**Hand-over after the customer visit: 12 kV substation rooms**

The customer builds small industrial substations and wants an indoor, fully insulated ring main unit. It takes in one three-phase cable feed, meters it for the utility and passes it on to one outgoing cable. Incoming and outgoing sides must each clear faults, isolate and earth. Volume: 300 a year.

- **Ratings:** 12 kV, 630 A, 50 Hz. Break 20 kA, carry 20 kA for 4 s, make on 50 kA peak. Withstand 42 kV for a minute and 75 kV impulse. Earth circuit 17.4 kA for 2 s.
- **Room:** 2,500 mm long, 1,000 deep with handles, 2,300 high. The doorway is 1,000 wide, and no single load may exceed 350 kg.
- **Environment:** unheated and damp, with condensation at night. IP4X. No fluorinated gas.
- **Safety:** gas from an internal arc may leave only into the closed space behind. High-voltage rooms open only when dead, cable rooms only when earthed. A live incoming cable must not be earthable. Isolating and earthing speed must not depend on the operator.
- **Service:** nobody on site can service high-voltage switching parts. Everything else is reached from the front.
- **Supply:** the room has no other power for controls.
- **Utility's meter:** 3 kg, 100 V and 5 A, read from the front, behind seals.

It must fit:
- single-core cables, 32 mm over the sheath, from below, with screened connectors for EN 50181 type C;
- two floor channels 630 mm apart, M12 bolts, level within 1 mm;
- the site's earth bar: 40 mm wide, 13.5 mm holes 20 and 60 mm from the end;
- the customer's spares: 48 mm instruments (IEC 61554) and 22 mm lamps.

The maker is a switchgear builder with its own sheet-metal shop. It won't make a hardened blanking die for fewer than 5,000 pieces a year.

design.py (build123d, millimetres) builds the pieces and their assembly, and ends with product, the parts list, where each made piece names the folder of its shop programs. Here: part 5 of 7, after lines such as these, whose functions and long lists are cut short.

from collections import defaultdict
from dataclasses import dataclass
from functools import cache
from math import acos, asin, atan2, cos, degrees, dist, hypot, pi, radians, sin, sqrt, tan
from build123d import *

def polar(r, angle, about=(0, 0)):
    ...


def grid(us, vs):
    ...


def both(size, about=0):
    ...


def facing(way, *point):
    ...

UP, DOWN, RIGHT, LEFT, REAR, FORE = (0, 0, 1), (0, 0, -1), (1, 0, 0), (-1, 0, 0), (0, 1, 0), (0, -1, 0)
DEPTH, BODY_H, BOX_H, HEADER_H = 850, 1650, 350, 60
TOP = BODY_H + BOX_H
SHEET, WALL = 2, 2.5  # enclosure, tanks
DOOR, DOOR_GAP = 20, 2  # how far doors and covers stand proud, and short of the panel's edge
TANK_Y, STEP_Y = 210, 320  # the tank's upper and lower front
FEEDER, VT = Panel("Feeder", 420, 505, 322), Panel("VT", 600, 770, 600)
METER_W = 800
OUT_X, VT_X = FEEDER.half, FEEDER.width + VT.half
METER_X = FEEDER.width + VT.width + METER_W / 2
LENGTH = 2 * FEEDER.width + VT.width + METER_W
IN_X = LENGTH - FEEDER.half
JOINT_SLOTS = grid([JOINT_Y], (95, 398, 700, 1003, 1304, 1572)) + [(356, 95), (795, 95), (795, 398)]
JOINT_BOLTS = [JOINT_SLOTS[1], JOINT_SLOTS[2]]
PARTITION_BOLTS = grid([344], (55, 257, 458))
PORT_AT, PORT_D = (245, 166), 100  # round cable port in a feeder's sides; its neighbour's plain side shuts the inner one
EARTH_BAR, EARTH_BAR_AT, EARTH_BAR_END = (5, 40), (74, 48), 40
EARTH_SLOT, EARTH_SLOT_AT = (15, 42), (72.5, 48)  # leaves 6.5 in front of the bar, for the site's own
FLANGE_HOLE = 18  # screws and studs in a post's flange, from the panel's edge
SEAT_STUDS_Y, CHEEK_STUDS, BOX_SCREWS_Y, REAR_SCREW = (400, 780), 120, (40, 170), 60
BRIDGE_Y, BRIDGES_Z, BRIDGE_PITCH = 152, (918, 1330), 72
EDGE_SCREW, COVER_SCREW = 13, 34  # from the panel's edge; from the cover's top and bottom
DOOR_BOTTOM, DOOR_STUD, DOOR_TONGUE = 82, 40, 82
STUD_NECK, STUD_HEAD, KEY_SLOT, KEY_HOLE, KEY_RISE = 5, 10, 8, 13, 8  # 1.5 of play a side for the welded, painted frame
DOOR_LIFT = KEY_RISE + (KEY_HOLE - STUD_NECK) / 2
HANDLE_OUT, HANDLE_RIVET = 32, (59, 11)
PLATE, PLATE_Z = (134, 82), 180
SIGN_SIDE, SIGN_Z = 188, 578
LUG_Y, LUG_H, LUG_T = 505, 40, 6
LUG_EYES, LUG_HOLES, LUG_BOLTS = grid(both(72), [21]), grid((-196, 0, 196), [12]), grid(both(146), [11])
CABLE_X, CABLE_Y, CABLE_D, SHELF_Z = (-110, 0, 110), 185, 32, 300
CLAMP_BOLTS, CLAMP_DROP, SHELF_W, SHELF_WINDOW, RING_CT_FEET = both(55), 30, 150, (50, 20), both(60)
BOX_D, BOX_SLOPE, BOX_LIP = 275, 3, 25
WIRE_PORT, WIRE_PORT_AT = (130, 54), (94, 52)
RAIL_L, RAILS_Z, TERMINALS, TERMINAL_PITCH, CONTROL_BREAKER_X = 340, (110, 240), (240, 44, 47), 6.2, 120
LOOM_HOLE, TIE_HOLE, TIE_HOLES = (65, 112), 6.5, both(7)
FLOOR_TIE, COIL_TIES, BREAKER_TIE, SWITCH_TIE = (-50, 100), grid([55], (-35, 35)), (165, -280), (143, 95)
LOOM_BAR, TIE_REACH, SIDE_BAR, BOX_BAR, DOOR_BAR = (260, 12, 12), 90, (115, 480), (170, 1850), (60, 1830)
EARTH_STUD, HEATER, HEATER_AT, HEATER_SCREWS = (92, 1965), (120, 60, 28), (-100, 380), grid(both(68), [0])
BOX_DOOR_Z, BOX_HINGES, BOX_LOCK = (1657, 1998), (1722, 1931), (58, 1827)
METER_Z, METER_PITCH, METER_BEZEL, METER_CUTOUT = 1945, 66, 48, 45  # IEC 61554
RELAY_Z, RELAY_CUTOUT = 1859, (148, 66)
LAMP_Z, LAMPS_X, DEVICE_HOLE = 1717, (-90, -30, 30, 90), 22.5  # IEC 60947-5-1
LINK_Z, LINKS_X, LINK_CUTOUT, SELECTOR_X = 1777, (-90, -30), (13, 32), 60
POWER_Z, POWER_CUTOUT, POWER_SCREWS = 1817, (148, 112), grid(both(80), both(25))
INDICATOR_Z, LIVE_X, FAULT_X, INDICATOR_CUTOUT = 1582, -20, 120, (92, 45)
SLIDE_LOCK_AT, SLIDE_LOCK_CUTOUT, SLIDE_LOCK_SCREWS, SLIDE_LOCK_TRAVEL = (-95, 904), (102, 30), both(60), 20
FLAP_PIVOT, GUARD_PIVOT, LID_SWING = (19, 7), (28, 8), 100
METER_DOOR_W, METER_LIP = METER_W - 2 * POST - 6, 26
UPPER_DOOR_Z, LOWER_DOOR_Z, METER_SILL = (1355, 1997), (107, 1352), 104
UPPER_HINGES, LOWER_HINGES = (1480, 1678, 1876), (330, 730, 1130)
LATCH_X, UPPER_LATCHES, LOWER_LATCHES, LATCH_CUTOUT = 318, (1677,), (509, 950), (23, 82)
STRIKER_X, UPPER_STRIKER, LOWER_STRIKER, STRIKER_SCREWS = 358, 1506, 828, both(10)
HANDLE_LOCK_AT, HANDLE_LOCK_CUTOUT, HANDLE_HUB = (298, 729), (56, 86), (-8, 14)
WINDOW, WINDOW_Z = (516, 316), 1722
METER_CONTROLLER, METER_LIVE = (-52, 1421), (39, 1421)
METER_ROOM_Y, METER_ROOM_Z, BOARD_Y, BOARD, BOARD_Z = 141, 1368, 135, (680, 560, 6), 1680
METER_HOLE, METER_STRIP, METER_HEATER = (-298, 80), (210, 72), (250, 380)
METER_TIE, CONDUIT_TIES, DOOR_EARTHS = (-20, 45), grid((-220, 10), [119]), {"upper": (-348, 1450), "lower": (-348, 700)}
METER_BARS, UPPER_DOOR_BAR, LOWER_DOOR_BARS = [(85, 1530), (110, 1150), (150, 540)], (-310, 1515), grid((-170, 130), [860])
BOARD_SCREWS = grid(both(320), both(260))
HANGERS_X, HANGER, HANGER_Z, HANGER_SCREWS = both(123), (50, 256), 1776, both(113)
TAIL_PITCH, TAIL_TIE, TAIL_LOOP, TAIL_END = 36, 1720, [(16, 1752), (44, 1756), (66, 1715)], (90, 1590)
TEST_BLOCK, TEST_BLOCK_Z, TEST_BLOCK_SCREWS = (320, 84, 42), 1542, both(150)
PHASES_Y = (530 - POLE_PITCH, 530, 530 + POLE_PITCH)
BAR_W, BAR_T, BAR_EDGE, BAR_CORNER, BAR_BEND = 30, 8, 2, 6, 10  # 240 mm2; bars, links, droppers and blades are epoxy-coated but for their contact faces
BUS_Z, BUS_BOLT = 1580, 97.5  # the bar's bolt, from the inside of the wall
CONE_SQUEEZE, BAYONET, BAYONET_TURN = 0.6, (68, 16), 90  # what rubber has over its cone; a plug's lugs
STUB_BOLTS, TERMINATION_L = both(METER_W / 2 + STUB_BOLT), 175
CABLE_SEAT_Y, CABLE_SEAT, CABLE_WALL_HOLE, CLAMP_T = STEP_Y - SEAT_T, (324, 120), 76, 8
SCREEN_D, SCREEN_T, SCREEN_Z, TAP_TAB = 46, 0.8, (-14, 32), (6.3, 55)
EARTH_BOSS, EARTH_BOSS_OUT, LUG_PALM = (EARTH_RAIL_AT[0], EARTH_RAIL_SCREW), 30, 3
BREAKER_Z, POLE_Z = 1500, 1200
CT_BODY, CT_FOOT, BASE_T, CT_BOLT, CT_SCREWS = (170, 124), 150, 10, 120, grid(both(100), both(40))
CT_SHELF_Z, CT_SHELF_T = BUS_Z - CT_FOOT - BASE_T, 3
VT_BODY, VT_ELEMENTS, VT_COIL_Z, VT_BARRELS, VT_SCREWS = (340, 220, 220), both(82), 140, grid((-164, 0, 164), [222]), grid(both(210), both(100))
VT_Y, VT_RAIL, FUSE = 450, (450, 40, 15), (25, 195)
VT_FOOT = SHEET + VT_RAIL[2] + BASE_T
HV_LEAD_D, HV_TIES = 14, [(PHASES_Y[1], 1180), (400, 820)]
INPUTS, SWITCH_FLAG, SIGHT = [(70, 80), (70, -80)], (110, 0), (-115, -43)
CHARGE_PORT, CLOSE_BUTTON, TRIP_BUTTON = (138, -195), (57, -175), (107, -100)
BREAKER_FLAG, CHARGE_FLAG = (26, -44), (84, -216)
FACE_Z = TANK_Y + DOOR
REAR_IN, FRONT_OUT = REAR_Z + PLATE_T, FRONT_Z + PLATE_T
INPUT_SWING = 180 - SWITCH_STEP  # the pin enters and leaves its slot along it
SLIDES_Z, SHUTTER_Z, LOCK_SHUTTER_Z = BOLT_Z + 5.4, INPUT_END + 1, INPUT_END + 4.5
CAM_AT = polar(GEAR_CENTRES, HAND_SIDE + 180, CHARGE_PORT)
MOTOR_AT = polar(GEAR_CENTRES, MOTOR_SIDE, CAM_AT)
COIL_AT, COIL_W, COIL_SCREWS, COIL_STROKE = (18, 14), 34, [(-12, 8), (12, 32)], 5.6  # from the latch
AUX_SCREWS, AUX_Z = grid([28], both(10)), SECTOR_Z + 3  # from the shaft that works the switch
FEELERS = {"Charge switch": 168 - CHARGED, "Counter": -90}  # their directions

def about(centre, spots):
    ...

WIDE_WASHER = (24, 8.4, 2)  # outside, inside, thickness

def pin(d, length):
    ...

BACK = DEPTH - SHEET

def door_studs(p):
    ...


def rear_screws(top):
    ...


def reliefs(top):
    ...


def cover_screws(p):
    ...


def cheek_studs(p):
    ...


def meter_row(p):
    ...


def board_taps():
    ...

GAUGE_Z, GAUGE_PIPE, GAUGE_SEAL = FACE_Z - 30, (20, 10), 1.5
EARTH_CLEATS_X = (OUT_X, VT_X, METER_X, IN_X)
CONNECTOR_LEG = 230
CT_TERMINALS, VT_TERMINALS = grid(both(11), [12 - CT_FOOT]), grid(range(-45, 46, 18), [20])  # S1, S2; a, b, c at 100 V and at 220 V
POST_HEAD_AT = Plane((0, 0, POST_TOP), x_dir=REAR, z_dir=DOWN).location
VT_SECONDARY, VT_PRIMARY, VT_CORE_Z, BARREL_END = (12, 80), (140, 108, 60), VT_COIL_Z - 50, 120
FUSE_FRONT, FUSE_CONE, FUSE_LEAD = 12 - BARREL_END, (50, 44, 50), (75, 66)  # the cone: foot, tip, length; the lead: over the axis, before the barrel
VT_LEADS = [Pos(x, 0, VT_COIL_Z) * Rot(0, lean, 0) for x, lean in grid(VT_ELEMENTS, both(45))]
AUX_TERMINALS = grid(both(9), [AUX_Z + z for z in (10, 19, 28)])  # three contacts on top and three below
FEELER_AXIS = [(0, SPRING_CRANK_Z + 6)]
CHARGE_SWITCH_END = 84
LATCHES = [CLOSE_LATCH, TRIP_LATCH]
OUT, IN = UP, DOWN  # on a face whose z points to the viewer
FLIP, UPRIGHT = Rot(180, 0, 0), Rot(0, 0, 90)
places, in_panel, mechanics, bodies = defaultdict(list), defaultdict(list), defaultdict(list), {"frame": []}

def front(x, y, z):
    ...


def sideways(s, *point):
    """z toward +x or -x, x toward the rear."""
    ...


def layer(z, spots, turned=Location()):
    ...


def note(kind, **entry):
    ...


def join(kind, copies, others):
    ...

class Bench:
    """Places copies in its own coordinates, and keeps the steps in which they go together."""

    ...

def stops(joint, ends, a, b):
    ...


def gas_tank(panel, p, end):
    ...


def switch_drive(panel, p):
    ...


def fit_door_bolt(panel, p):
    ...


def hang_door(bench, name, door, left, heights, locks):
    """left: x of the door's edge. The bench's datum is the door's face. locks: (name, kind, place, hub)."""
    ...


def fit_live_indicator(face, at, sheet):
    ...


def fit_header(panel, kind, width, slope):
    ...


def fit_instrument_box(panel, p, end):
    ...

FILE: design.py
def fit_instruments(panel, p):
    wall, rails = panel.at(front(0, BOX_D - SHEET, BODY_H)), panel.own("Device rail")
    wall.put("Terminal strip", Pos(0, RAILS_Z[0]), OUT, 290, snap=rails[0])
    wall.put("Control breaker", Pos(CONTROL_BREAKER_X, RAILS_Z[1]), OUT, 290, snap=rails[1])
    hole = Pos(LOOM_HOLE[0] - p.half, LOOM_HOLE[1], BODY_H + SHEET)
    panel.put("Grommet", hole, [(0, 0, 40), (0, -200, 0)], press=panel.own(f"{p.kind} instrument box"))

    opening = panel.at(Pos(0, -DOOR, 0))
    door = opening.aside(body="instrument door")
    sheet = door.put(f"{p.kind} instrument door", Pos(0, 0, BOX_DOOR_Z[0]))
    face = door.at(front(0, 0, 0))
    face.put("Loom bar", Pos(DOOR_BAR[0] - p.half, DOOR_BAR[1], -SHEET) * FLIP * UPRIGHT, IN, weld=sheet)
    face.put("Earth stud", Pos(EARTH_STUD[0] - p.half, EARTH_STUD[1], -SHEET) * FLIP, IN, weld=sheet)
    *meters, controller = meter_row(p)
    kind = "Ammeter" if p is FEEDER else "Voltmeter"
    for at in meters:
        face.put(kind, Pos(*at), OUT, 70, snap=sheet)
        face.also(f"{kind} dial", Pos(*at))
    face.put("Climate controller", Pos(*controller), OUT, 90, snap=sheet)
    devices = grid(LAMPS_X if p is FEEDER else [0], [LAMP_Z])
    for colour, at in zip(("Alarm", "Yellow", "Red", "Green"), devices):
        face.put(f"{colour} lamp", Pos(*at), OUT)
    if p is FEEDER:
        face.put("Protection relay", Pos(0, RELAY_Z), OUT, 120, snap=sheet)
        face.also("Relay display", Pos(-16, RELAY_Z + 1, 3))
        for x in LINKS_X:
            face.put("Link base", Pos(x, LINK_Z), OUT, snap=sheet)
            face.also("Link plug", Pos(x, LINK_Z, 7))
        devices.append((SELECTOR_X, LINK_Z))
        pair = [face.put("Selector plate", Pos(*devices[-1]), OUT, 70), face.also("Selector knob", Pos(*devices[-1]), "selector")]
        face.joint("selector", "hinge", (*devices[-1], 0), OUT, both(45), holds_by=pair)
    else:
        face.put("Power unit", Pos(0, POWER_Z), IN)
        face.also("Power unit panel", Pos(0, POWER_Z))
        face.put("Screw M4x6", layer(0, about((0, POWER_Z), POWER_SCREWS)), OUT)
    face.put("Device nut", layer(-SHEET, devices, FLIP), IN, 70)
    lock = ("lock", "Round lock", (p.half - BOX_LOCK[0], BOX_LOCK[1]), (0, 0))
    hang_door(opening, "instrument door", door, DOOR_GAP - p.half, BOX_HINGES, [lock])


def fit_transformers(panel, floor):
    rows = sorted({VT_Y + y for _, y in VT_SCREWS})
    panel.put("VT rail", layer(SHEET, grid([0], rows)), UP, weld=floor)
    at = Pos(0, VT_Y, VT_FOOT)
    vt, elements = panel.aside(at), layer(0, grid(VT_ELEMENTS, [0]))
    cast_in = vt.put("VT core", elements) + vt.put("VT secondary", elements, "wound") + vt.put("VT primary", elements, "wound")
    cast_in += vt.put("VT lead", VT_LEADS, REAR, 90)
    cast_in += vt.put("Fuse contact", [facing(REAR, u, FUSE_FRONT + FUSE[1], v) for u, v in VT_BARRELS], UP)
    cast_in += [vt.put("VT terminals", way=FORE, travel=90), vt.put("VT base", Pos(0, 0, -BASE_T), DOWN)]
    body = vt.put("VT body", way="poured", overmould=cast_in)
    vt.put("VT fuse", [front(u, -BARREL_END, v) for u, v in VT_BARRELS], FORE, 280, press=body)
    panel.fit("voltage transformer", vt, [(0, 0, 110), (0, -600, 0)])
    panel.at(at).put("Bolt M10x20", layer(0, VT_SCREWS), UP, 130)


def fit_cables(panel, connectors, floor):
    shelf = panel.at(Pos(0, CABLE_Y, SHELF_Z))
    shelf.put("Ring CT", layer(0, grid(CABLE_X[::2], [0])), [(0, 0, 10), (0, -280, 0)])
    shelf.put("Cable saddle", Pos(0, 0, -CLAMP_DROP), FORE, 280)
    panel.put("Gland plate", Pos(0, CABLE_Y, SHEET), UP, 100, glue=floor)
    panel.put("Cable tail", layer(0, grid(CABLE_X, [CABLE_Y])), DOWN, 600, crimp=connectors)
    shelf.put("Cable clamp", Pos(0, 0, -CLAMP_DROP) * Rot(0, 0, 180), FORE, 200)
    shelf.put("Bolt M8x120", [front(x, -26, -CLAMP_DROP) for x in CLAMP_BOLTS], FORE, 280)


def close_slots(wall, s, spots):
    """Shuts an end wall's joint slots. The washers lie inside, where an arc presses them home."""
    wall = wall.at(label="end wall")  # the wiring counts the panel's own nuts
    inside = [sideways(-s, -s * SHEET, *at) for at in spots]
    wall.put("Bolt M8x16", [sideways(s, 0, *at) for at in spots], (s, 0, 0))
    wall.put("Wide washer", inside, (-s, 0, 0), 30)
    wall.put("Nut M8", [at * Pos(0, 0, WIDE_WASHER[2]) for at in inside], (-s, 0, 0), 30)


def gas_panel(panel, p, end=0):
    """end: -1 or 1 if that side is the end of the line-up."""
    floor = panel.put(f"{p.kind} floor pan")
    sides = [panel.put(f"{p.kind} {hand} side", Pos(s * p.half, 0, 0), (s, 0, 0), weld=floor) for s, hand in ((-1, "left"), (1, "right"))]
    panel.put("Earth cleat", front(0, EARTH_BAR_AT[0] + EARTH_BAR[0] / 2 + 10, EARTH_BAR_AT[1]), UP, weld=floor)
    wall = panel.put(f"{p.kind} partition", Pos(0, p.partition, 0), FORE, p.partition - STEP_Y + 60)
    if p is VT:
        join("weld", wall, sides)
        fit_transformers(panel, floor)
    else:
        panel.put("Cable shelf", Pos(0, CABLE_Y, SHELF_Z), UP, 520, weld=sides)
        outside = panel.at(sideways(1, end * p.half, 0, 0))
        turned = Location() if end > 0 else FLIP
        outside.put("Bolt M8x16", layer(0, PARTITION_BOLTS, turned), (0, 0, end))
        outside.put("Port cover", Pos(*PORT_AT) * turned, (0, 0, end), snap=sides[end > 0])
        close_slots(panel.at(Pos(end * p.half, 0, 0)), end, [at for at in JOINT_SLOTS if at[1] < p.step])
    panel.put("Loom bar", sideways(1, SHEET - p.half, *SIDE_BAR) * UPRIGHT, RIGHT, weld=sides[0])
    panel.put("Heater", front(HEATER_AT[0], p.partition, HEATER_AT[1]), FORE)
    panel.fit("tank", gas_tank(panel, p, end), UP, 300)
    for s, y in grid((-1, 1), SEAT_STUDS_Y):
        panel.put("Nut M8", Pos(s * (p.half - FLANGE_HOLE), y, p.floor - SHEET) * FLIP, [(0, 0, -20), (-s * 60, 0, 0)])
    switch_drive(panel, p)
    connectors = panel.put("Cable connector" if p is FEEDER else "Tap connector", [front(x, CABLE_SEAT_Y, p.bushings) for x in CABLE_X], FORE, 320)
    if p is FEEDER:
        fit_cables(panel, connectors, floor)
    for s, hand in ((-1, "left"), (1, "right")):
        side = panel.aside(Pos(s * p.half, 0, 0))
        sheet = side.put(f"{p.kind} {hand} cheek", Pos(0, 0, p.step))
        side.put("Cover standoff", [front(-s * EDGE_SCREW, 0, z) for z in cover_screws(p)], FORE, 20, weld=sheet)
        if s < 0:
            side.put("Loom bar", sideways(1, SHEET, LOOM_HOLE[1], p.switch) * UPRIGHT, RIGHT, weld=sheet)
        if s == end:
            close_slots(side, s, [at for at in JOINT_SLOTS if at[1] > p.step])
            for z in BRIDGES_Z:
                side.put("Wire bridge", sideways(-s, -s * SHEET, BRIDGE_Y, z), (-s, 0, 0))
                side.put("Rivet 4x4", [sideways(s, 0, BRIDGE_Y, v) for v in both(BRIDGE_PITCH / 2, z)], (s, 0, 0))
        panel.fit(f"{hand} cheek", side, FORE, 250)
        for z, away in zip(cheek_studs(p), ((0, -250, 0), (0, 0, 200))):
            panel.put("Nut M8", front(s * (p.half - FLANGE_HOLE), TANK_Y - SHEET, z), [(0, -20, 0), (-s * 22, 0, 0), away])
    fit_instrument_box(panel, p, end)
    return panel


def fit_rear_sheet(panel, kind, width, top):
    rear = panel.aside()
    sheet = rear.put(f"{kind} rear sheet", Pos(0, BACK, 0))
    rear.put(f"{kind} relief flap", [Pos(x, DEPTH, z) for x, z in reliefs(top)], REAR, weld=sheet)
    panel.fit("rear sheet", rear, REAR)
    panel.put("Sheet screw", [facing(REAR, x, DEPTH, z) for x, z in grid(both(width / 2 - FLANGE_HOLE), rear_screws(top))], REAR)


def fit_lid(face, name, kind, pivot, at, sheet):
    base, lid = face.put(f"{kind} base", Pos(*at), OUT, snap=sheet), face.also(f"{kind} lid", Pos(*at), name)
    swing = face.joint(name, "hinge", (at[0], at[1] + pivot[0], pivot[1]), LEFT, (0, LID_SWING), holds_by="hand")
    stops(swing, (0, LID_SWING), lid, base)


def close_gas_panel(panel, p, kind):
    """What goes on once the panels are coupled."""
    fit_rear_sheet(panel, p.kind, p.width, p.floor)
    fit_instruments(panel, p)
    hang_cable_door(panel, p)
    fit_door_bolt(panel, p)
    group = panel.aside(Pos(0, -DOOR, 0))
    sheet = group.put(f"{kind} cover", Pos(0, 0, p.step + 1))
    face = group.at(front(0, 0, 0))
    fit_live_indicator(face, (LIVE_X, INDICATOR_Z), sheet)
    face.put("Sight lens", Pos(SIGHT[0], p.switch + SIGHT[1]), OUT, glue=sheet)
    flags = about((0, p.switch), [SWITCH_FLAG]) + about((0, BREAKER_Z), [BREAKER_FLAG, CHARGE_FLAG]) * (p is FEEDER)
    face.put("Flag lens", layer(0, flags), OUT, glue=sheet)
    for name, at in zip(("isolating flap", "earthing flap"), about((0, p.switch), INPUTS)):
        fit_lid(face, name, "Flap", FLAP_PIVOT, at, sheet)
    if p is FEEDER:
        face.put("Fault indicator", Pos(FAULT_X, INDICATOR_Z), OUT, 80, snap=sheet)
        port, *buttons = about((0, BREAKER_Z), [CHARGE_PORT, CLOSE_BUTTON, TRIP_BUTTON])
        fit_lid(face, "charging flap", "Flap", FLAP_PIVOT, port, sheet)
        for name, at in zip(("closing guard", "trip guard"), buttons):
            fit_lid(face, name, "Guard", GUARD_PIVOT, at, sheet)
    if kind == "Incoming":
        unit = face.aside()
        lock = unit.at(Pos(*SLIDE_LOCK_AT))
        pair = [lock.put("Slide lock case"), lock.also("Slide lock knob", Pos(8, 0), "slide lock")]
        unit.put("Lock shutter", Pos(INPUTS[1][0], p.switch + INPUTS[1][1], LOCK_SHUTTER_Z - FACE_Z), (0, -1, 0), 80, "slide lock", weld=pair[1])
        face.fit("earthing lock", unit, IN)
        face.put("Screw M5x10", layer(0, about(SLIDE_LOCK_AT, grid(SLIDE_LOCK_SCREWS, [0]))), OUT)
        stops(lock.joint("slide lock", "slide", (0, 0, 0), LEFT, (0, SLIDE_LOCK_TRAVEL), holds_by=pair), (0, SLIDE_LOCK_TRAVEL), *pair)
        for joint in mechanics["joints"]:  # a live cable can't be earthed
            if joint["name"] in (panel.named("earthing input"), panel.named("cable door")):
                joint["after"] = {panel.named("slide lock"): SLIDE_LOCK_TRAVEL, **joint.get("after", {})}
    panel.fit("cover", group, FORE, 80)
    panel.put("Cover screw", [front(x, -DOOR, z) for x, z in grid(both(p.half - EDGE_SCREW), cover_screws(p))], FORE)


def hang_cable_door(panel, p):
    door = panel.aside(Pos(0, -DOOR, 0), "cable door")
    sheet = door.put(f"{p.kind} cable door", Pos(0, 0, DOOR_BOTTOM))
    face, (low, high) = door.at(front(0, 0, 0)), (grid(both(p.half - EDGE_SCREW), [z]) for z in door_studs(p))
    studs = face.put("Door stud", layer(-SHEET, low, FLIP), IN, weld=sheet)
    face.put("Door stud", layer(-SHEET, high, FLIP), IN)
    face.put("Screw M5x10", layer(0, high), OUT)
    door.put(f"{p.kind} door handle", Pos(0, 0, p.door_top), FORE)
    face.put("Rivet 4x4", layer(SHEET, grid(both(p.half - HANDLE_RIVET[0]), [p.door_top - HANDLE_RIVET[1]])), OUT, 15)
    face.put("Rating plate", Pos(0, PLATE_Z), OUT, glue=sheet)
    if p is FEEDER:
        face.put("Hazard sign", Pos(0, SIGN_Z), (0, -1, 0), 160, glue=sheet)
    panel.fit("cable door", door, [(0, 0, KEY_RISE), (0, -100, 0)])
    lift = panel.joint("cable door", "slide", (0, 0, p.door_top), UP, (0, DOOR_LIFT), after={panel.named("earthing input"): INPUT_SWING}, holds_by="hand")
    stops(lift, (0, DOOR_LIFT), studs[0], panel.own(f"{p.kind} left side")[0])


OVER_SHELF = [(0, 0, 20), (0, DEPTH, 0)]


def fit_current_transformer(panel, letter, y):
    ct = panel.aside(Pos(0, y, BUS_Z))
    ct.put("CT core")
    cast_in = [ct.put("CT winding", way="wound"), ct.put("CT primary", front(0, BAR_T / 2, 0), RIGHT, 230)]
    cast_in += [ct.put("CT terminals", way=DOWN), ct.put("CT base", Pos(0, 0, -CT_FOOT - BASE_T), DOWN)]
    ct.put("CT body", way="poured", overmould=cast_in)
    panel.fit(f"current transformer {letter}", ct, OVER_SHELF)
    panel.put("Bolt M8x12", layer(CT_SHELF_Z - CT_SHELF_T, about((0, y), CT_SCREWS), FLIP), DOWN, 60)


def metering_panel(panel):
    half, shelf = METER_W / 2, Pos(0, PHASES_Y[1], CT_SHELF_Z)
    floor = panel.put("Metering floor pan")
    sides, across = [], []
    for s, hand in ((-1, "left"), (1, "right")):
        sides.append(panel.put(f"Metering {hand} side", Pos(s * half, 0, 0), (s, 0, 0), 80, weld=[floor, *across]))
        if s < 0:
            across.append(panel.put("CT shelf", shelf, RIGHT, 80, weld=sides[0]))
            across.append(panel.put("Meter room", Pos(0, 0, METER_ROOM_Z), RIGHT, 80, weld=sides[0]))
            across.append(panel.put("Metering roof", Pos(0, 0, TOP), UP, weld=sides[0]))
    panel.put("Earth cleat", front(0, EARTH_BAR_AT[0] + EARTH_BAR[0] / 2 + 10, EARTH_BAR_AT[1]), UP, weld=floor)
    fit_transformers(panel, floor)
    panel.put("Loom bar", [sideways(-1, half - SHEET, *at) * UPRIGHT for at in HV_TIES], LEFT, weld=sides[1])
    for at in METER_BARS:
        panel.put("Loom bar", sideways(1, SHEET - half, *at) * UPRIGHT, [(80, 0, 0), (0, -220, 0)], weld=sides[0])
    panel.put("Heater", sideways(1, SHEET - half, *METER_HEATER), RIGHT)
    panel.put("Grommet", Pos(*METER_HOLE, METER_ROOM_Z), UP, press=panel.own("Meter room"))
    panel.put("Device rail", Pos(*METER_STRIP, METER_ROOM_Z), UP, weld=panel.own("Meter room"))
    fit_current_transformer(panel, "A", PHASES_Y[0])
    post = panel.aside(shelf)
    post.put("Post insulator", way="poured", overmould=[post.put("Post foot"), post.put("Post head", POST_HEAD_AT, UP)])
    panel.fit("post insulator", post, OVER_SHELF)
    panel.put("Bolt M8x16", shelf * Pos(0, 0, -CT_SHELF_T) * FLIP, DOWN, 60)
    fit_current_transformer(panel, "C", PHASES_Y[2])
    board = panel.at(front(0, BOARD_Y, 0))
    board.put("Meter board", Pos(0, BOARD_Z, -BOARD[2]), OUT, 160)
    board.put("Board screw", layer(0, about((0, BOARD_Z), BOARD_SCREWS)), OUT)
    board.put("Meter hanger", layer(0, grid(HANGERS_X, [HANGER_Z])), OUT, 160)
    board.put("Test block", Pos(0, TEST_BLOCK_Z), OUT, 160)
    board.put("Screw M5x16", layer(10, about((0, BOARD_Z), board_taps())), OUT)
    fit_header(panel, "Metering", METER_W, 0)
    return panel


def close_metering_panel(panel):
    lap = BAR_T / 2
    for y in PHASES_Y:
        bus, over = panel.at(Pos(0, y, BUS_Z)), [(0, 35, 0), (0, 0, 100), (0, DEPTH - y, 0)]
        if y == PHASES_Y[1]:
            bus.put("Metering busbar", front(0, lap + BAR_T, 0), over)
            bus.put("Bolt M8x25", facing(REAR, 0, lap + BAR_T, 0), over)
        else:
            bus.put("CT link", [front(0, lap + BAR_T, 0) * Rot(0, 0, a) for a in (0, 180)], over)
            bus.put("Bolt M10x30", [facing(REAR, x, lap + BAR_T, 0) for x in both(CT_BOLT)], over)
            bus.put("Nut M10", [facing(FORE, x, -lap, 0) for x in both(CT_BOLT)], [(0, -25, 0), (0, 0, 100), (0, DEPTH, 0)])
        bus.put("Lead termination", Pos(STUB_BOLTS[1], lap + BAR_T, 0), [(0, 12, 0), (0, 0, 20), (0, 25, 0), (0, 0, 210), (0, DEPTH - y, 0)])
        bus.put("Bolt M10x25", [facing(REAR, x, lap + BAR_T + palm, 0) for x, palm in zip(STUB_BOLTS, (0, LUG_PALM))], over)
    fit_rear_sheet(panel, "Metering", METER_W, TOP)
    for level, low, hinges, latches, striker in (("upper", UPPER_DOOR_Z[0], UPPER_HINGES, UPPER_LATCHES, UPPER_STRIKER),
                                                 ("lower", LOWER_DOOR_Z[0], LOWER_HINGES, LOWER_LATCHES, LOWER_STRIKER)):
        door = panel.aside(body=f"{level} door")
        sheet = door.put(f"{level.capitalize()} metering door", Pos(0, 0, low))
        face = door.at(front(0, 0, 0))
        locks = [(f"{level} latch {k}", "Flush lock", (LATCH_X, z), (0, 0)) for k, z in enumerate(latches, 1)]
        face.put("Earth stud", Pos(*DOOR_EARTHS[level], -SHEET) * FLIP, IN, weld=sheet)
        face.put("Door striker", Pos(STRIKER_X, striker, -SHEET) * FLIP, IN)
        face.put("Screw M4x6", layer(0, about((STRIKER_X, striker), grid([0], STRIKER_SCREWS))), OUT)
        if level == "upper":
            face.put("Loom bar", Pos(*UPPER_DOOR_BAR, -SHEET) * FLIP * UPRIGHT, IN, weld=sheet)
            face.put("Window pane", Pos(0, WINDOW_Z, -SHEET) * FLIP, IN, glue=sheet)
            face.put("Climate controller", Pos(*METER_CONTROLLER), OUT, 90, snap=sheet)
            fit_live_indicator(face, METER_LIVE, sheet)
        else:
            face.put("Rating plate", Pos(0, PLATE_Z), OUT, glue=sheet)
            face.put("Loom bar", layer(-SHEET, LOWER_DOOR_BARS, FLIP), IN, weld=sheet)
            locks.append(("lock handle", "Handle lock", HANDLE_LOCK_AT, HANDLE_HUB))
        hang_door(panel, f"{level} door", door, -METER_DOOR_W / 2, hinges, locks)


def line_up():
    """The four panels pushed together over their couplers; gives the order of assembly."""
    line = Bench()
    bays = {"outgoing": OUT_X, "vt": VT_X, "metering": METER_X, "incoming": IN_X}
    aside = {label: line.aside(Pos(x, 0, 0), label=label) for label, x in bays.items()}
    built = [gas_panel(aside["outgoing"], FEEDER, -1), gas_panel(aside["vt"], VT), metering_panel(aside["metering"]), gas_panel(aside["incoming"], FEEDER, 1)]
    line.fit("panel", built[0])
    for panel, x, feeder in zip(built[1:], (FEEDER.width, FEEDER.width + VT.width, LENGTH - FEEDER.width), (-1, 0, 1)):
        seam, sockets = line.at(sideways(1, x, 0, 0)), grid(PHASES_Y, [BUS_Z])
        if feeder < 0:
            join("press", seam.put("Bus coupler", layer(0, sockets), OUT, 90, press="Bus bushing-2"), "Bus bushing-3")
        elif feeder == 0:
            seam.put("Bus stub", layer(0, sockets, FLIP), OUT, 90, press="Bus bushing-4")
        else:
            Bench(seam.base, steps=panel.steps).put("Bus stub", layer(0, sockets), IN, 90, press="Bus bushing-5")
        line.fit("panel", panel, RIGHT, 190)
        for at in JOINT_BOLTS:
            seam.put("Bolt M8x16", Pos(*at, SHEET), OUT, 80)
            seam.put("Nut M8", Pos(*at, -SHEET) * FLIP, IN, 80)
        if feeder:
            seam.put("Bolt M8x16", layer(-feeder * SHEET, PARTITION_BOLTS, FLIP if feeder > 0 else Location()), (0, 0, -feeder), 60)
        if feeder < 0:  # the lugs are drawn together just above the cones
            ties = about((LUG_Y, BODY_H), LUG_HOLES[::2])
            seam.put("Bolt M10x30", layer(LUG_T, ties), OUT)
            seam.put("Nut M10", layer(-LUG_T, ties, FLIP), IN)
        else:
            inward = -1 if feeder else 1
            seam.put("Bolt M8x12", layer(inward * SHEET, about((LUG_Y, BODY_H), LUG_BOLTS), FLIP if feeder else Location()), (0, 0, inward))
    earth = line.at(front(0, EARTH_BAR_AT[0] + EARTH_BAR[0] / 2, EARTH_BAR_AT[1]))
    earth.put("Main earth bar", way=LEFT, travel=LENGTH)
    bar_bolts = dict(zip(bays, earth.put("Bolt M8x16", layer(EARTH_BAR[0], grid(EARTH_CLEATS_X, [0])), [(0, 0, 25), (0, 100, 0), (0, 0, 100)])))
    for s, x, bushing in ((-1, 0, "Bus bushing-1"), (1, LENGTH, "Bus bushing-6")):
        for y in PHASES_Y:
            line.put("Blanking plug", sideways(-s, x - s * SHEET, y, BUS_Z), (s, 0, 0), 70, press=bushing)
            line.steps[-1]["turn"] = {"at": [x, y, BUS_Z], "axis": [s, 0, 0], "angle": BAYONET_TURN}
        line.put("End sheet", Pos(x - SHEET * (s > 0), 0, FEEDER.floor), (s, 0, 0))
        wall = built[0].own("Feeder left side") if s < 0 else built[-1].own("Feeder right side")
        line.put("Earth slot seal", sideways(s, x, *EARTH_SLOT_AT), (s, 0, 0), glue=wall)
        line.put("Bolt M8x12", [facing((s, 0, 0), x, *at) for at in about((LUG_Y, BODY_H), LUG_BOLTS)], (s, 0, 0))
    standing = {label: line.at(Pos(x, 0, 0), label=label) for label, x in bays.items()}
    metering = standing["metering"]
    metering.put("Terminal strip", Pos(*METER_STRIP, METER_ROOM_Z), UP, snap=metering.own("Device rail"))
    for label, p, kind in (("outgoing", FEEDER, "Outgoing"), ("vt", VT, "VT"), ("incoming", FEEDER, "Incoming")):
        panel = standing[label]
        close_gas_panel(panel, p, kind)
        wire_earth_strap(panel, p, bar_bolts[label])
        wire_drive_room(panel, p)
        wire_instrument_door(panel, p)
    close_metering_panel(metering)
    wire_transformers(standing["vt"], metering)
    wire_metering(metering, bar_bolts["metering"])
    wire_supplies(*standing.values())
    return line.steps


# ---------------------------------------------------------------- wiring
# L and N: 220 V. Plus and minus: 48 V from the power unit; P and M: the same within a panel, in a feeder behind its control breaker.
SUPPLIES, CLIMATE, TAPS = ["L", "N", "plus", "minus"], ["heater L", "heater N", "sensor 1", "sensor 2"], ["tap 1", "tap 2", "tap 3"]
INDICATOR_NETS = ["P", "M", *TAPS, "PE", "dead"]  # the last feeds a lock
SIGNALS, VOLTS, WINDINGS = ["charged", "closed", "open", "connected", "earthed", "gas low"], ["Ua", "Ub", "Uc"], ["VT a", "VT b", "VT c"]
FIELD = {"Feeder": ["P", "M", "close", "trip", *SIGNALS, *CLIMATE, "Ia", "Ic", "Ia back", "Ic back", "PE"],
         "VT": ["P", "M", "gas low", "VT L", "VT N", *VOLTS, *CLIMATE, "PE"]}  # the terminals from FIRST_TERMINAL on; the supplies follow
FIRST_TERMINAL = 5
WIRES = [(("PE",), "2.5 mm2 green-yellow", 0), (("Ia", "Ic", "In"), "2.5 mm2 black", 5), (("P", "plus", "motor"), "1.5 mm2 brown", 4),
         (("M", "minus"), "1.5 mm2 blue", 4), (("L", "N", "VT", "U", "heater"), "1.5 mm2 black", 2), (("",), "0.75 mm2 grey", 2.5)]  # by a net's first letters
# Free length of each run, by the end or hold that it leads to
CUT = {
    "Feeder earth strap": {"tie": 530, "bar": 405},
    "Feeder drive loom": {"split": 275, "middle": 110, "motor branch": 260, "gauge": 125, "cheek head": 270, "motor": 115, "cheek foot": 190, "bushings": 215,
                          "side": 280, "tap 1": 190, "tap 2": 270, "tap 3": 375, "sensor a": 160, "sensor c": 375, "heater": 230, "live indicator": 170,
                          "fault indicator": 220, "upper tie": 200, "lower tie": 75, "make contacts": 75, "break contacts": 75, "closing coil": 130,
                          "trip coil": 105, "disconnector": 90, "earthing lock": 160, "edge tie": 410, "charge switch": 73, "switch tie": 100, "tank earth": 310},
    "Feeder door loom": {"back": 85, "breaker in": 225, "breaker out": 200, "selector": 200, "close link": 44, "trip link": 95, "alarm lamp": 53,
                         "charged lamp": 105, "closed lamp": 170, "open lamp": 235, "relay inputs": 220, "relay outputs": 225, "door earth": 62, "meters": 105,
                         "meter 1": 38, "meter 2": 110, "climate supply": 180, "climate": 180, "wall": 250, "door foot": 400, "door middle": 53, "lamps": 90,
                         "door head": 62},
    "VT earth strap": {"tie": 815, "bar": 460},
    "VT drive loom": {"split": 345, "middle": 205, "cheek head": 250, "gauge": 125, "cheek foot": 190, "bushings": 215, "side": 550, "tap 1": 255, "tap 2": 355,
                      "tap 3": 465, "transformer": 635, "heater": 550, "live indicator": 170, "switch tie": 375, "disconnector": 90, "tank earth": 310},
    "VT door loom": {"back": 80, "breaker in": 225, "breaker out": 200, "power unit": 355, "door earth": 62, "meters": 160, "meter 1": 38, "meter 2": 110,
                     "meter 3": 185, "climate supply": 260, "climate": 260, "wall": 325, "door foot": 400, "door middle": 53, "buzzer": 345, "door head": 62},
    "lead 1": {"fuse 1": 370},
    "lead 2": {"fuse 2": 365},
    "lead 3": {"fuse 3": 370},
    "leads": {"L1": 315, "low": 400, "L2": 275, "L3": 335, "fuse 1": 825, "fuse 2": 690, "fuse 3": 590},
    "Metering loom": {"floor tie": 155, "floor": 240, "test block": 285, "room wall": 175, "wall head": 250, "wall foot": 190, "shelf": 300, "transformer a": 395,
                      "transformer c": 580, "tap 1": 190, "tap 2": 315, "tap 3": 470, "side": 540, "hinge": 535, "lower earth": 230, "lower door": 95,
                      "lock tie": 310, "door lock": 270, "heater": 200, "transformer": 755, "upper door": 290, "upper earth": 90, "instruments": 230,
                      "climate supply": 105, "climate": 95, "live indicator": 220, "earth bar": 720},
    "outgoing supply": {"outgoing": 635},
    "metering supply": {"wall": 475, "floor tie": 320, "conduit end": 240, "metering": 120},
    "incoming supply": {"conduit end": 120, "incoming": 800},
}


class Loom:
    """A harness in a bench's coordinates. The ends that share a net are wired one to the next."""

    def __init__(self, bench, name, after, kind=""):
        self.bench, self.lengths, self.last = bench, CUT.get(f"{kind} {name}".strip(), {}), {}
        self.ends, self.holds, self.runs, self.wires, self.cables = {}, {}, [], [], []
        note("harnesses", name=bench.named(name), after=after, ends=self.ends, holds=self.holds, runs=self.runs, wires=self.wires, cables=self.cables)

    def end(self, name, on, at, out, nets=(), by="ferrule", row=RIGHT, **more):
        self.ends[name] = {"on": on, "by": by, "at": self.bench.point(*at), "out": list(out), "row": list(row), **more}
        return self.connect(name, nets)

    def plug(self, name, board, nets):
        """No earth is looped on through a plug."""
        self.ends[name], earth = {"board": board, "ref": "J1", "out": list(REAR)}, self.last["PE"]
        self.connect(name, nets)
        self.last["PE"] = earth
        return name

    def connect(self, name, nets):
        for pin, net in enumerate(nets, 1):
            if net in self.last:
                self.wires.append([net, self.last[net], f"{name}.{pin}", *next(wire for starts, *wire in WIRES if net.startswith(starts))])
            self.last[net] = f"{name}.{pin}"
        return name

    def earth(self, to, bonds):
        """Earths one point of each secondary at the last end of an earth net. bonds: (net, its pin)."""
        self.wires += [[f"{net}>{to}", pin, self.last[to], *WIRES[0][1:]] for net, pin in bonds]

    def hold(self, name, at, along, tie=None):
        self.holds[name] = {"at": self.bench.point(*at), "along": list(along), **({"tie": tie} if tie else {})}
        return name

    def run(self, start, *stations, **more):
        """Through points, holds and ends in turn."""
        via, points = [start], []
        for station in stations:
            if isinstance(station, str):
                via, points = via + [self.lengths.get(station, 0), *points, station], []
            else:
                points.append(self.bench.point(*station))
        self.runs.append({"via": via, **more})

    def branch(self, start, *ends, **more):
        for end in ends:
            self.run(start, end, **more)


def terminal_x(first, count):
    return TERMINAL_PITCH * (first + (count - 1) / 2 - 18.5)


def strip_end(loom, name, panel, first, nets, side, x=0):
    """On a box's terminals, from above (1) or below (-1); x: the panel's centre line."""
    at = (x + terminal_x(first, len(nets)), BOX_D - SHEET - 22, BODY_H + RAILS_Z[0] + side * TERMINALS[1] / 2)
    return loom.end(name, panel.own("Terminal strip")[0], at, (0, 0, side), nets, pitch=TERMINAL_PITCH)


def meter_strip_end(loom, name, panel, first, nets, side, x=0):
    """On the meter room's terminals, from the rear (1) or the front (-1)."""
    at = (x + METER_STRIP[0] + terminal_x(first, len(nets)), METER_STRIP[1] + side * TERMINALS[1] / 2, METER_ROOM_Z + 22)
    return loom.end(name, panel.own("Terminal strip")[0], at, (0, side, 0), nets, pitch=TERMINAL_PITCH)


def on_drive(level, x, y, z):
    """A drive's point, in the panel's coordinates."""
    return (x, TANK_Y - z, level + y)


def auxiliary_end(loom, name, switch, level, x, side, nets):
    pins = [on_drive(level, x + u, side * 23, z) for u, z in sorted(AUX_TERMINALS, key=lambda at: at[1])][:len(nets)]
    return loom.end(name, switch, on_drive(level, x, side * 23, AUX_Z + 19), (0, 0, side), nets, pins={str(k): loom.bench.point(*at) for k, at in enumerate(pins, 1)})


def wire_earth_strap(panel, p, bar_bolt):
    """From the tank's earth boss, down the left side of the cable room, to the main earth bar."""
    loom, (x, y, z) = Loom(panel, "earth strap", bar_bolt, p.kind), on_drive(p.switch, *EARTH_BOSS, EARTH_BOSS_OUT)
    loom.end("boss", panel.own("Bolt M10x20")[-1], (x, y, z), (-0.4, 0, -0.9), by="ring M10", row=FORE)
    loom.end("bar", bar_bolt, (0, EARTH_BAR_AT[0] - EARTH_BAR[0] / 2, EARTH_BAR_AT[1]), (-0.6, 0, 0.8), by="ring M8", row=FORE, mm2=120)  # a tubular lug
    loom.run("boss", (x - 50, 100, p.bushings + 60), loom.hold("tie", (23 - p.half, SIDE_BAR[0] - 8, SIDE_BAR[1] - TIE_REACH), DOWN, panel.own("Loom bar")[0]), "bar")
    loom.wires.append(["PE", "boss.1", "bar.1", "120 mm2 flex green-yellow"])


def wire_breaker(loom, panel):
    """Motor, coils and contacts of a feeder's drives; each coil's own auxiliary contact breaks its current."""
    plate, (x, y) = panel.own("Breaker front plate")[0], BREAKER_TIE
    for name, at in zip(("lower tie", "upper tie"), COIL_TIES):
        loom.hold(name, on_drive(BREAKER_Z, *at, FRONT_OUT + 7.5), DOWN, plate)
    loom.hold("edge tie", on_drive(BREAKER_Z, x + 8, y, FRONT_OUT + 5), DOWN, plate)
    round_the_coils = [on_drive(BREAKER_Z, u, v, FRONT_OUT + 9) for u, v in ((110, -20), (186, -35), (190, -200))]
    loom.run("middle", on_drive(BREAKER_Z, 52, 85, FRONT_OUT + 6), "upper tie", "lower tie", *round_the_coils, "edge tie", cover="ties")
    switch = panel.own("Auxiliary switch")[0]
    loom.run("upper tie", auxiliary_end(loom, "make contacts", switch, BREAKER_Z, 0, 1, ["trip", "trip coil", "P", "closed"]))
    loom.run("lower tie", auxiliary_end(loom, "break contacts", switch, BREAKER_Z, 0, -1, ["close free", "closing coil", "P", "open"]))
    for name, latch, coil in zip(("closing coil", "trip coil"), LATCHES, panel.own("Coil case")):
        u, v = about(latch, [COIL_AT])[0]
        loom.run("lower tie", loom.end(name, coil, on_drive(BREAKER_Z, u - COIL_W / 2, v + 20, FRONT_OUT + 14), LEFT, [name, "M"], row=REAR, pitch=8))
    way = FEELERS["Charge switch"]
    at = on_drive(BREAKER_Z, *polar(CHARGE_SWITCH_END + 3, way, CAM_AT), FEELER_AXIS[0][1])
    out, row = ((cos(radians(a)), 0, sin(radians(a))) for a in (way, way + 90))
    loom.run("edge tie", loom.end("charge switch", panel.own("Charge switch")[0], at, out, ["charged", "P", "motor"], row=row, pitch=15))
    at = on_drive(BREAKER_Z, MOTOR_AT[0] - 120, MOTOR_AT[1] + 39, REAR_IN + 26)
    loom.run("motor branch", loom.end("motor", panel.own("Motor case")[0], at, UP, ["motor", "M"], pitch=8))

def wire_drive_room(panel, p):
    """From the box's terminals through its floor, to all that stands in the drive room and the cable room."""
    loom, (side_bar, cheek_bar, *_) = Loom(panel, "drive loom", panel.own("Grommet")[-1], p.kind), panel.own("Loom bar")
    (x, y), wall, feeder = (LOOM_HOLE[0] - p.half, LOOM_HOLE[1]), 22 - p.half, p is FEEDER
    strip_end(loom, "terminals", panel, FIRST_TERMINAL, FIELD[p.kind], -1)
    loom.hold("split", (x - 6, y, BODY_H - 25), (-0.3, 0, -1))
    loom.run("terminals", (x + 50, 200, BODY_H + 45), (x, y + 10, BODY_H + 40), (x, y, BODY_H), "split", cover="spiral")
    loom.run("split", loom.hold("middle", (*FLOOR_TIE, BODY_H - 9), RIGHT, panel.own(f"{p.kind} instrument box")[0]), cover="ties")
    for name, z in zip(("cheek foot", "cheek head"), both(TIE_REACH, p.switch)):
        loom.hold(name, (wall, y, z), DOWN, cheek_bar)
    motor = [loom.hold("motor branch", (wall - 4, y, BREAKER_Z - 120), DOWN)] if feeder else []
    loom.hold("bushings", (wall - 4, 165, p.bushings + 115), DOWN)
    loom.hold("side", (wall - 2, SIDE_BAR[0] + 8, SIDE_BAR[1]), DOWN, side_bar)
    loom.run("split", *motor, "cheek head", "cheek foot", "bushings", "side", cover="ties")
    loom.hold("switch tie", on_drive(p.switch, SWITCH_TIE[0] + 8, SWITCH_TIE[1], FRONT_OUT + 6), DOWN, panel.own("Switch front plate")[0])

    locks = panel.own("Slide lock case")
    loom.run("split", loom.end("gauge", panel.own("Gauge case")[0], on_drive(INDICATOR_Z, p.gauge[0] + 20, 0, GAUGE_Z), REAR, ["P", "gas low"], row=UP, pitch=8))
    loom.run("middle", loom.plug("live indicator", panel.own("Indicator board")[0], INDICATOR_NETS if locks else INDICATOR_NETS[:-1]))
    contacts = panel.own("Auxiliary switch")[-1], p.switch, SWITCH_FLAG[0], 1
    if feeder:
        nets = ["P", "M", "Ia back", "In a", "Ic back", "In c"]
        loom.run("middle", loom.end("fault indicator", panel.own("Fault indicator")[0], (FAULT_X, 61 - DOOR, INDICATOR_Z), REAR, nets, pitch=10), cover="ties")
        wire_breaker(loom, panel)
        nets = ["connected", "P", "earthed", "close", "close free"]  # no order reaches the closing coil while the blades are on their way
        loom.run("edge tie", "switch tie", auxiliary_end(loom, "disconnector", *contacts, nets))
        for phase, u, sensor in zip("ac", CABLE_X[::2], panel.own("Ring CT")):
            loom.end(f"sensor {phase}", sensor, (u, CABLE_Y - 38, SHELF_Z + 57), UP, [f"I{phase}", f"In {phase}"], pitch=18)
            loom.run("side", (u - 45, 135, SHELF_Z + 110), f"sensor {phase}")
    else:  # the disconnector parts the 100 V circuit too, so that nothing feeds back
        nets = [net for pair in zip(WINDINGS, VOLTS) for net in pair]
        loom.run("middle", "switch tie", auxiliary_end(loom, "disconnector", *contacts, nets), cover="ties")
        loom.run("side", (-170, 220, 130), transformer_end(loom, panel, WINDINGS + ["VT L", "VT N"]), cover="spiral")
    for lock in locks:
        loom.run("cheek foot", loom.end("earthing lock", lock, (SLIDE_LOCK_AT[0] - 30, 40 - DOOR, SLIDE_LOCK_AT[1]), REAR, ["dead", "M"], pitch=8))
    for net, u, screen in zip(TAPS, CABLE_X, panel.own("Bushing screen")):
        loom.end(net, screen, (u - 3.6, CABLE_SEAT_Y - sum(SCREEN_Z) / 2, p.bushings + TAP_TAB[1]), UP, [net], by="spade 6.3", row=REAR)
        loom.run("bushings", (u - 25, CABLE_SEAT_Y - 50, p.bushings + 100), net)
    at = (HEATER_AT[0] - 42, p.partition - HEATER[2], HEATER_AT[1])
    loom.run("side", loom.end("heater", panel.own("Heater")[0], at, FORE, CLIMATE + ["PE"], row=UP, pitch=10), cover="sleeve")
    at = (FLANGE_HOLE - p.half, TANK_Y - SHEET, cheek_studs(p)[0])
    loom.run("cheek head", loom.end("tank earth", panel.own("Nut M8")[-4], at, (0.9, 0, 0.4), ["PE"], "ring M8", FORE))
    pins = [("In a", "sensor a.2"), ("In c", "sensor c.2")] if feeder else [("VT b", "transformer.2"), ("VT N", "transformer.5")]
    loom.earth("PE", pins)


def transformer_end(loom, panel, nets):
    (left, z), (right, _) = VT_TERMINALS[0], VT_TERMINALS[len(nets) - 1]
    return loom.end("transformer", panel.own("VT terminals")[0], ((left + right) / 2, VT_Y - VT_BODY[1] / 2 - 11, VT_FOOT + z), FORE, nets, pitch=18)


def wire_instrument_door(panel, p):
    """From the terminals and the control breaker to the left wall, and in a hanging loop across the hinge."""
    loom, (*_, wall_bar, door_bar) = Loom(panel, "door loom", "@" + panel.named("instrument door"), p.kind), panel.own("Loom bar")
    feeder, (*meters, controller) = p is FEEDER, meter_row(p)

    def device(name, piece, at, deep, nets, pitch, k=0, **more):
        return loom.end(name, panel.own(piece)[k], (at[0], deep - DOOR, at[1]), REAR, nets, pitch=pitch, **more)

    strip_end(loom, "terminals", panel, FIRST_TERMINAL, FIELD[p.kind] + SUPPLIES, 1)
    loom.run("terminals", loom.hold("back", (-45, 215, BODY_H + 200), (-0.4, -0.5, 0.8)))
    poles = (["plus", "minus"], ["P", "M"]) if feeder else (["VT L", "VT N"], ["L", "N"])
    for name, side, nets in zip(("breaker in", "breaker out"), (1, -1), poles):
        at = (CONTROL_BREAKER_X, BOX_D - SHEET - 30, BODY_H + RAILS_Z[1] + side * 42)
        loom.run("back", loom.end(name, panel.own("Control breaker")[0], at, (0, 0, side), nets, pitch=18))
    loom.hold("wall", (28 - p.half, BOX_BAR[0], BOX_BAR[1] + 20), DOWN, wall_bar)
    for name, y, z in (("door foot", 28, -20), ("door middle", 24, 30), ("door head", 24, TIE_REACH)):
        loom.hold(name, (DOOR_BAR[0] - p.half, y - DOOR, DOOR_BAR[1] + z), UP, door_bar)
    loom.run("back", (70 - p.half, BOX_BAR[0] + 10, TOP - 65), "wall", (50 - p.half, BOX_BAR[0] / 2, BODY_H + 65), "door foot", cover="conduit 20")
    loom.run("door foot", "door middle", "door head")
    loom.end("door earth", panel.own("Earth stud")[0], (EARTH_STUD[0] - p.half, SHEET + 2 - DOOR, EARTH_STUD[1]), LEFT, ["PE"], "ring M5", REAR)
    pairs = [["Ia", "Ia metered"], ["Ic", "Ic metered"]] if feeder else [[VOLTS[k], VOLTS[k - 2]] for k in range(3)]
    dials = [device(f"meter {k + 1}", "Ammeter" if feeder else "Voltmeter", at, 51, nets, 24, k) for k, (at, nets) in enumerate(zip(meters, pairs))]
    rows = [device(name, "Climate controller", (controller[0], z), 76, nets, 10) for name, z, nets in zip(("climate supply", "climate"), both(14, METER_Z), (["L", "N"], CLIMATE))]
    loom.branch("door head", "door earth", loom.hold("meters", (meters[0][0] - 20, 65, METER_Z), (1, 0.3, 0)))
    loom.branch("meters", *dials)
    loom.branch("meters", *rows, cover="sleeve")
    if not feeder:
        loom.run("door middle", (-110, 130, POWER_Z), device("power unit", "Power unit", (0, POWER_Z - 35), 140, [*SUPPLIES, "P", "M", "PE"], 10), cover="sleeve")
        loom.run("door foot", device("buzzer", "Alarm lamp", (0, LAMP_Z), 40, ["gas low", "M"], 10))
        return
    loom.branch("door middle", device("relay inputs", "Protection relay", (0, RELAY_Z + 18), 105, ["P", "M", "PE", "remote", *SIGNALS], 10),
                device("relay outputs", "Protection relay", (0, RELAY_Z - 18), 105, ["Ia metered", "Ia back", "Ic metered", "Ic back", "close order", "trip order", "alarm"], 10), cover="ties")
    loom.run("door foot", loom.hold("lamps", (-105, 45, LINK_Z - 20), (1, 0.2, -0.6)))
    loom.branch("lamps", device("selector", "Selector plate", (SELECTOR_X, LINK_Z), 55, ["P", "remote"], 10),
                *(device(f"{net} link", "Link base", (x, LINK_Z), 28, [f"{net} order", net], 18, k, row=UP) for k, (net, x) in enumerate(zip(("close", "trip"), LINKS_X))),
                *(device(f"{net} lamp", f"{colour} lamp", (x, LAMP_Z), 40, [net, "M"], 10)
                  for colour, net, x in zip(("Alarm", "Yellow", "Red", "Green"), ("alarm", *SIGNALS), LAMPS_X)))


def wire_transformers(vt, metering):
    """Screened leads to the fuses: in the VT panel from its bushings; in metering from the bars, through the shelf and down the right side."""
    def lead(loom, panel, k):
        (x, z), fuse = VT_BARRELS[k - 1], panel.own("VT fuse")[k - 1]
        loom.cables.append({"kind": "1x16 screened cable 12 kV", "d": HV_LEAD_D, "from": f"L{k}", "to": f"fuse {k}", "cores": [[f"L{k}", "1", "1", "black", 0.1]]})
        return loom.end(f"fuse {k}", fuse, (x, VT_Y - BARREL_END - FUSE_LEAD[1], VT_FOOT + z + FUSE_LEAD[0]), UP, by="mould")

    for k, (connector, x) in enumerate(zip(vt.own("Tap connector"), CABLE_X), 1):
        loom = Loom(vt, f"lead {k}", connector)
        loom.run(loom.end(f"L{k}", connector, (x, CABLE_Y, VT.bushings - CONNECTOR_LEG), DOWN, by="mould"), lead(loom, vt, k))
    loom = Loom(metering, "leads", metering.own("Bolt M10x25")[-1])
    loom.run(*(loom.hold(name, (METER_W / 2 - 30, *at), DOWN, bar) for name, at, bar in zip(("high", "low"), HV_TIES, metering.own("Loom bar"))))
    for k, (termination, y) in enumerate(zip(metering.own("Lead termination"), PHASES_Y), 1):
        loom.run("high", loom.end(f"L{k}", termination, (STUB_BOLTS[1], y + 1.5 * BAR_T + LUG_PALM / 2, BUS_Z - TERMINATION_L), DOWN, by="mould"))
        loom.run("low", lead(loom, metering, k))


def wire_metering(panel, bar_bolt):
    """Transformers to the test block; climate control; and the live indicator, which frees the lower door's lock."""
    loom, (_, _, room_bar, upper_bar, lower_bar, door_bar, *lock_bars) = Loom(panel, "loom", panel.own("Terminal strip")[0], "Metering"), panel.own("Loom bar")
    wall, floor, studs = 22 - METER_W / 2, METER_ROOM_Z, dict(zip(DOOR_EARTHS, panel.own("Earth stud")))
    meter_strip_end(loom, "terminals", panel, 0, ["PE lower", "L", "N", "P", "M", "PE"], -1)
    loom.hold("floor", (METER_HOLE[0] + 55, METER_HOLE[1], floor + 35), LEFT)
    loom.run("terminals", loom.hold("floor tie", (*METER_TIE, floor + 6), LEFT, panel.own("Meter room")[0]), "floor", cover="sleeve")
    nets = ["Ia", "VT a", "In a", "VT b", "Ic", "VT c", "In c"]
    loom.run("floor", (-100, 118, floor + 75), loom.end("test block", panel.own("Test block")[0], (0, BOARD_Y - TEST_BLOCK[2] / 2, TEST_BLOCK_Z - TEST_BLOCK[1] / 2), DOWN, nets, pitch=TAIL_PITCH / 3), cover="ties")

    def door_earth(level, net):
        x, z = DOOR_EARTHS[level]
        return loom.end(f"{level} earth", studs[level], (x, SHEET + 2, z), RIGHT, [net], "ring M5", REAR)

    x, z = UPPER_DOOR_BAR
    loom.hold("room wall", (wall, METER_BARS[0][0] - 8, z - 45), UP, room_bar)
    loom.run("floor", "room wall", (x - 20, 60, z + 95), loom.hold("upper door", (x, 22, z), DOWN, door_bar), cover="spiral")
    loom.run("upper door", door_earth("upper", "PE"))
    loom.run("upper door", loom.hold("instruments", (-130, 70, floor + 75), (1, 0.3, 0)), cover="ties")
    rows = [loom.end(name, panel.own("Climate controller")[0], (METER_CONTROLLER[0], 76, v), REAR, nets, pitch=10)
            for name, v, nets in zip(("climate supply", "climate"), both(14, METER_CONTROLLER[1]), (["L", "N"], CLIMATE))]
    loom.branch("instruments", *rows)
    loom.run("instruments", (-30, 80, floor + 92), loom.plug("live indicator", panel.own("Indicator board")[0], INDICATOR_NETS), cover="ties")

    (y, z), low = METER_BARS[1:]
    head, foot = (loom.hold(name, (wall + 1, y, z + s * TIE_REACH), DOWN, upper_bar) for name, s in (("wall head", 1), ("wall foot", -1)))
    loom.run("floor", (*METER_HOLE, floor + 15), (*METER_HOLE, floor - 20), head, foot, loom.hold("side", (wall - 2, *low), DOWN, lower_bar), cover="ties")
    loom.run("side", loom.end("heater", panel.own("Heater")[0], (SHEET + HEATER[2] - METER_W / 2, METER_HEATER[0] - 42, METER_HEATER[1]), RIGHT, CLIMATE + ["PE lower"], row=UP, pitch=10), cover="sleeve")
    loom.run("side", (-250, 220, 130), transformer_end(loom, panel, WINDINGS), cover="spiral")
    at = (0, EARTH_BAR_AT[0] - EARTH_BAR[0] / 2, EARTH_BAR_AT[1])
    loom.run("side", (-300, 90, 200), loom.end("earth bar", bar_bolt, at, (-0.6, 0, 0.8), ["PE lower"], "ring M8", FORE), cover="spiral")
    loom.earth("PE lower", [("VT b", "transformer.2"), ("In a", "transformer a.2"), ("In c", "transformer c.2")])
    loom.run(head, loom.hold("shelf", (wall + 25, 290, CT_SHELF_Z - 10), (0.3, 0.7, 0.6)), cover="ties")
    for phase, v, block in zip("ac", PHASES_Y[::2], panel.own("CT terminals")):
        loom.end(f"transformer {phase}", block, (0, v - CT_BODY[1] / 2 - 11, BUS_Z + CT_TERMINALS[0][1]), FORE, [f"I{phase}", f"In {phase}"], pitch=22)
        loom.run("shelf", (-200, v - 100, CT_SHELF_Z + 12), f"transformer {phase}")
    for k, (net, v) in enumerate(zip(TAPS, PHASES_Y), 1):
        loom.run("shelf", loom.end(net, f"Bus stub-{k}", (7 - METER_W / 2, v, BUS_Z - 28), DOWN, [net], "lead"))

    ties = [loom.hold(name, (x, 18, z), RIGHT, bar) for name, (x, z), bar in zip(("lower door", "lock tie"), LOWER_DOOR_BARS, lock_bars)]
    x, z = LOWER_DOOR_BARS[0]
    loom.run(foot, loom.hold("hinge", (x - TIE_REACH, 19, z), RIGHT, lock_bars[0]), cover="spiral")
    loom.run("hinge", door_earth("lower", "PE lower"))
    at = (HANDLE_LOCK_AT[0] - 12, DOOR + SHEET, HANDLE_LOCK_AT[1] - 30)
    loom.run("hinge", *ties, loom.end("door lock", panel.own("Handle lock case")[0], at, REAR, ["dead", "M"], pitch=8))


def wire_supplies(outgoing, vt, metering, incoming):
    """220 V and 48 V from the VT panel, through the side ports; each second set of terminals is bridged to the first."""
    y, z = WIRE_PORT_AT[0] + 25, BODY_H + WIRE_PORT_AT[1] - 15
    in_feeder, in_vt = (FIRST_TERMINAL + len(FIELD[kind]) for kind in ("Feeder", "VT"))
    left, right = both(METER_W / 2, METER_X)
    loom = Loom(Bench(), "outgoing supply", vt.own("Terminal strip")[0])
    loom.run(strip_end(loom, "vt", vt, in_vt, SUPPLIES, -1, VT_X), (VT_X - 120, 255, BODY_H + 12), (FEEDER.width + 25, y + 50, z - 10), (FEEDER.width, y + 15, z),
             strip_end(loom, "outgoing", outgoing, in_feeder, SUPPLIES, -1, OUT_X), cover="conduit 10")
    floor, room = METER_ROOM_Z + 8, metering.own("Meter room")[0]
    loom = Loom(Bench(), "metering supply", vt.own("Terminal strip")[0])
    loom.hold("wall", (left + 21, METER_BARS[0][0] + 9, METER_BARS[0][1] + TIE_REACH / 2), DOWN, metering.own("Loom bar")[2])
    loom.run(strip_end(loom, "vt", vt, in_vt + 4, SUPPLIES, -1, VT_X), (left, y, z), "wall", (left + 25, y - 10, floor + 130), (left + 35, y, floor + 55), (left + 110, y, floor + 8),
             *(loom.hold(name, (METER_X + u, v, floor), RIGHT, room) for name, (u, v) in zip(("floor tie", "conduit end"), CONDUIT_TIES)), cover="conduit 10")
    loom.run("conduit end", meter_strip_end(loom, "metering", metering, 1, SUPPLIES, 1, METER_X), cover="sleeve")
    loom = Loom(Bench(), "incoming supply", incoming.own("Terminal strip")[0])
    loom.run(meter_strip_end(loom, "metering", metering, 6, SUPPLIES, 1, METER_X), loom.hold("conduit end", (METER_X + METER_STRIP[0] + 30, y, floor), RIGHT), cover="sleeve")
    loom.run("conduit end", (right - 60, y, floor + 15), (right - 30, y, z - 60), (right, y, z), (right + 30, y + 60, z - 15), (IN_X - 80, 255, BODY_H + 12),
             strip_end(loom, "incoming", incoming, in_feeder, SUPPLIES, -1, IN_X), cover="conduit 10")
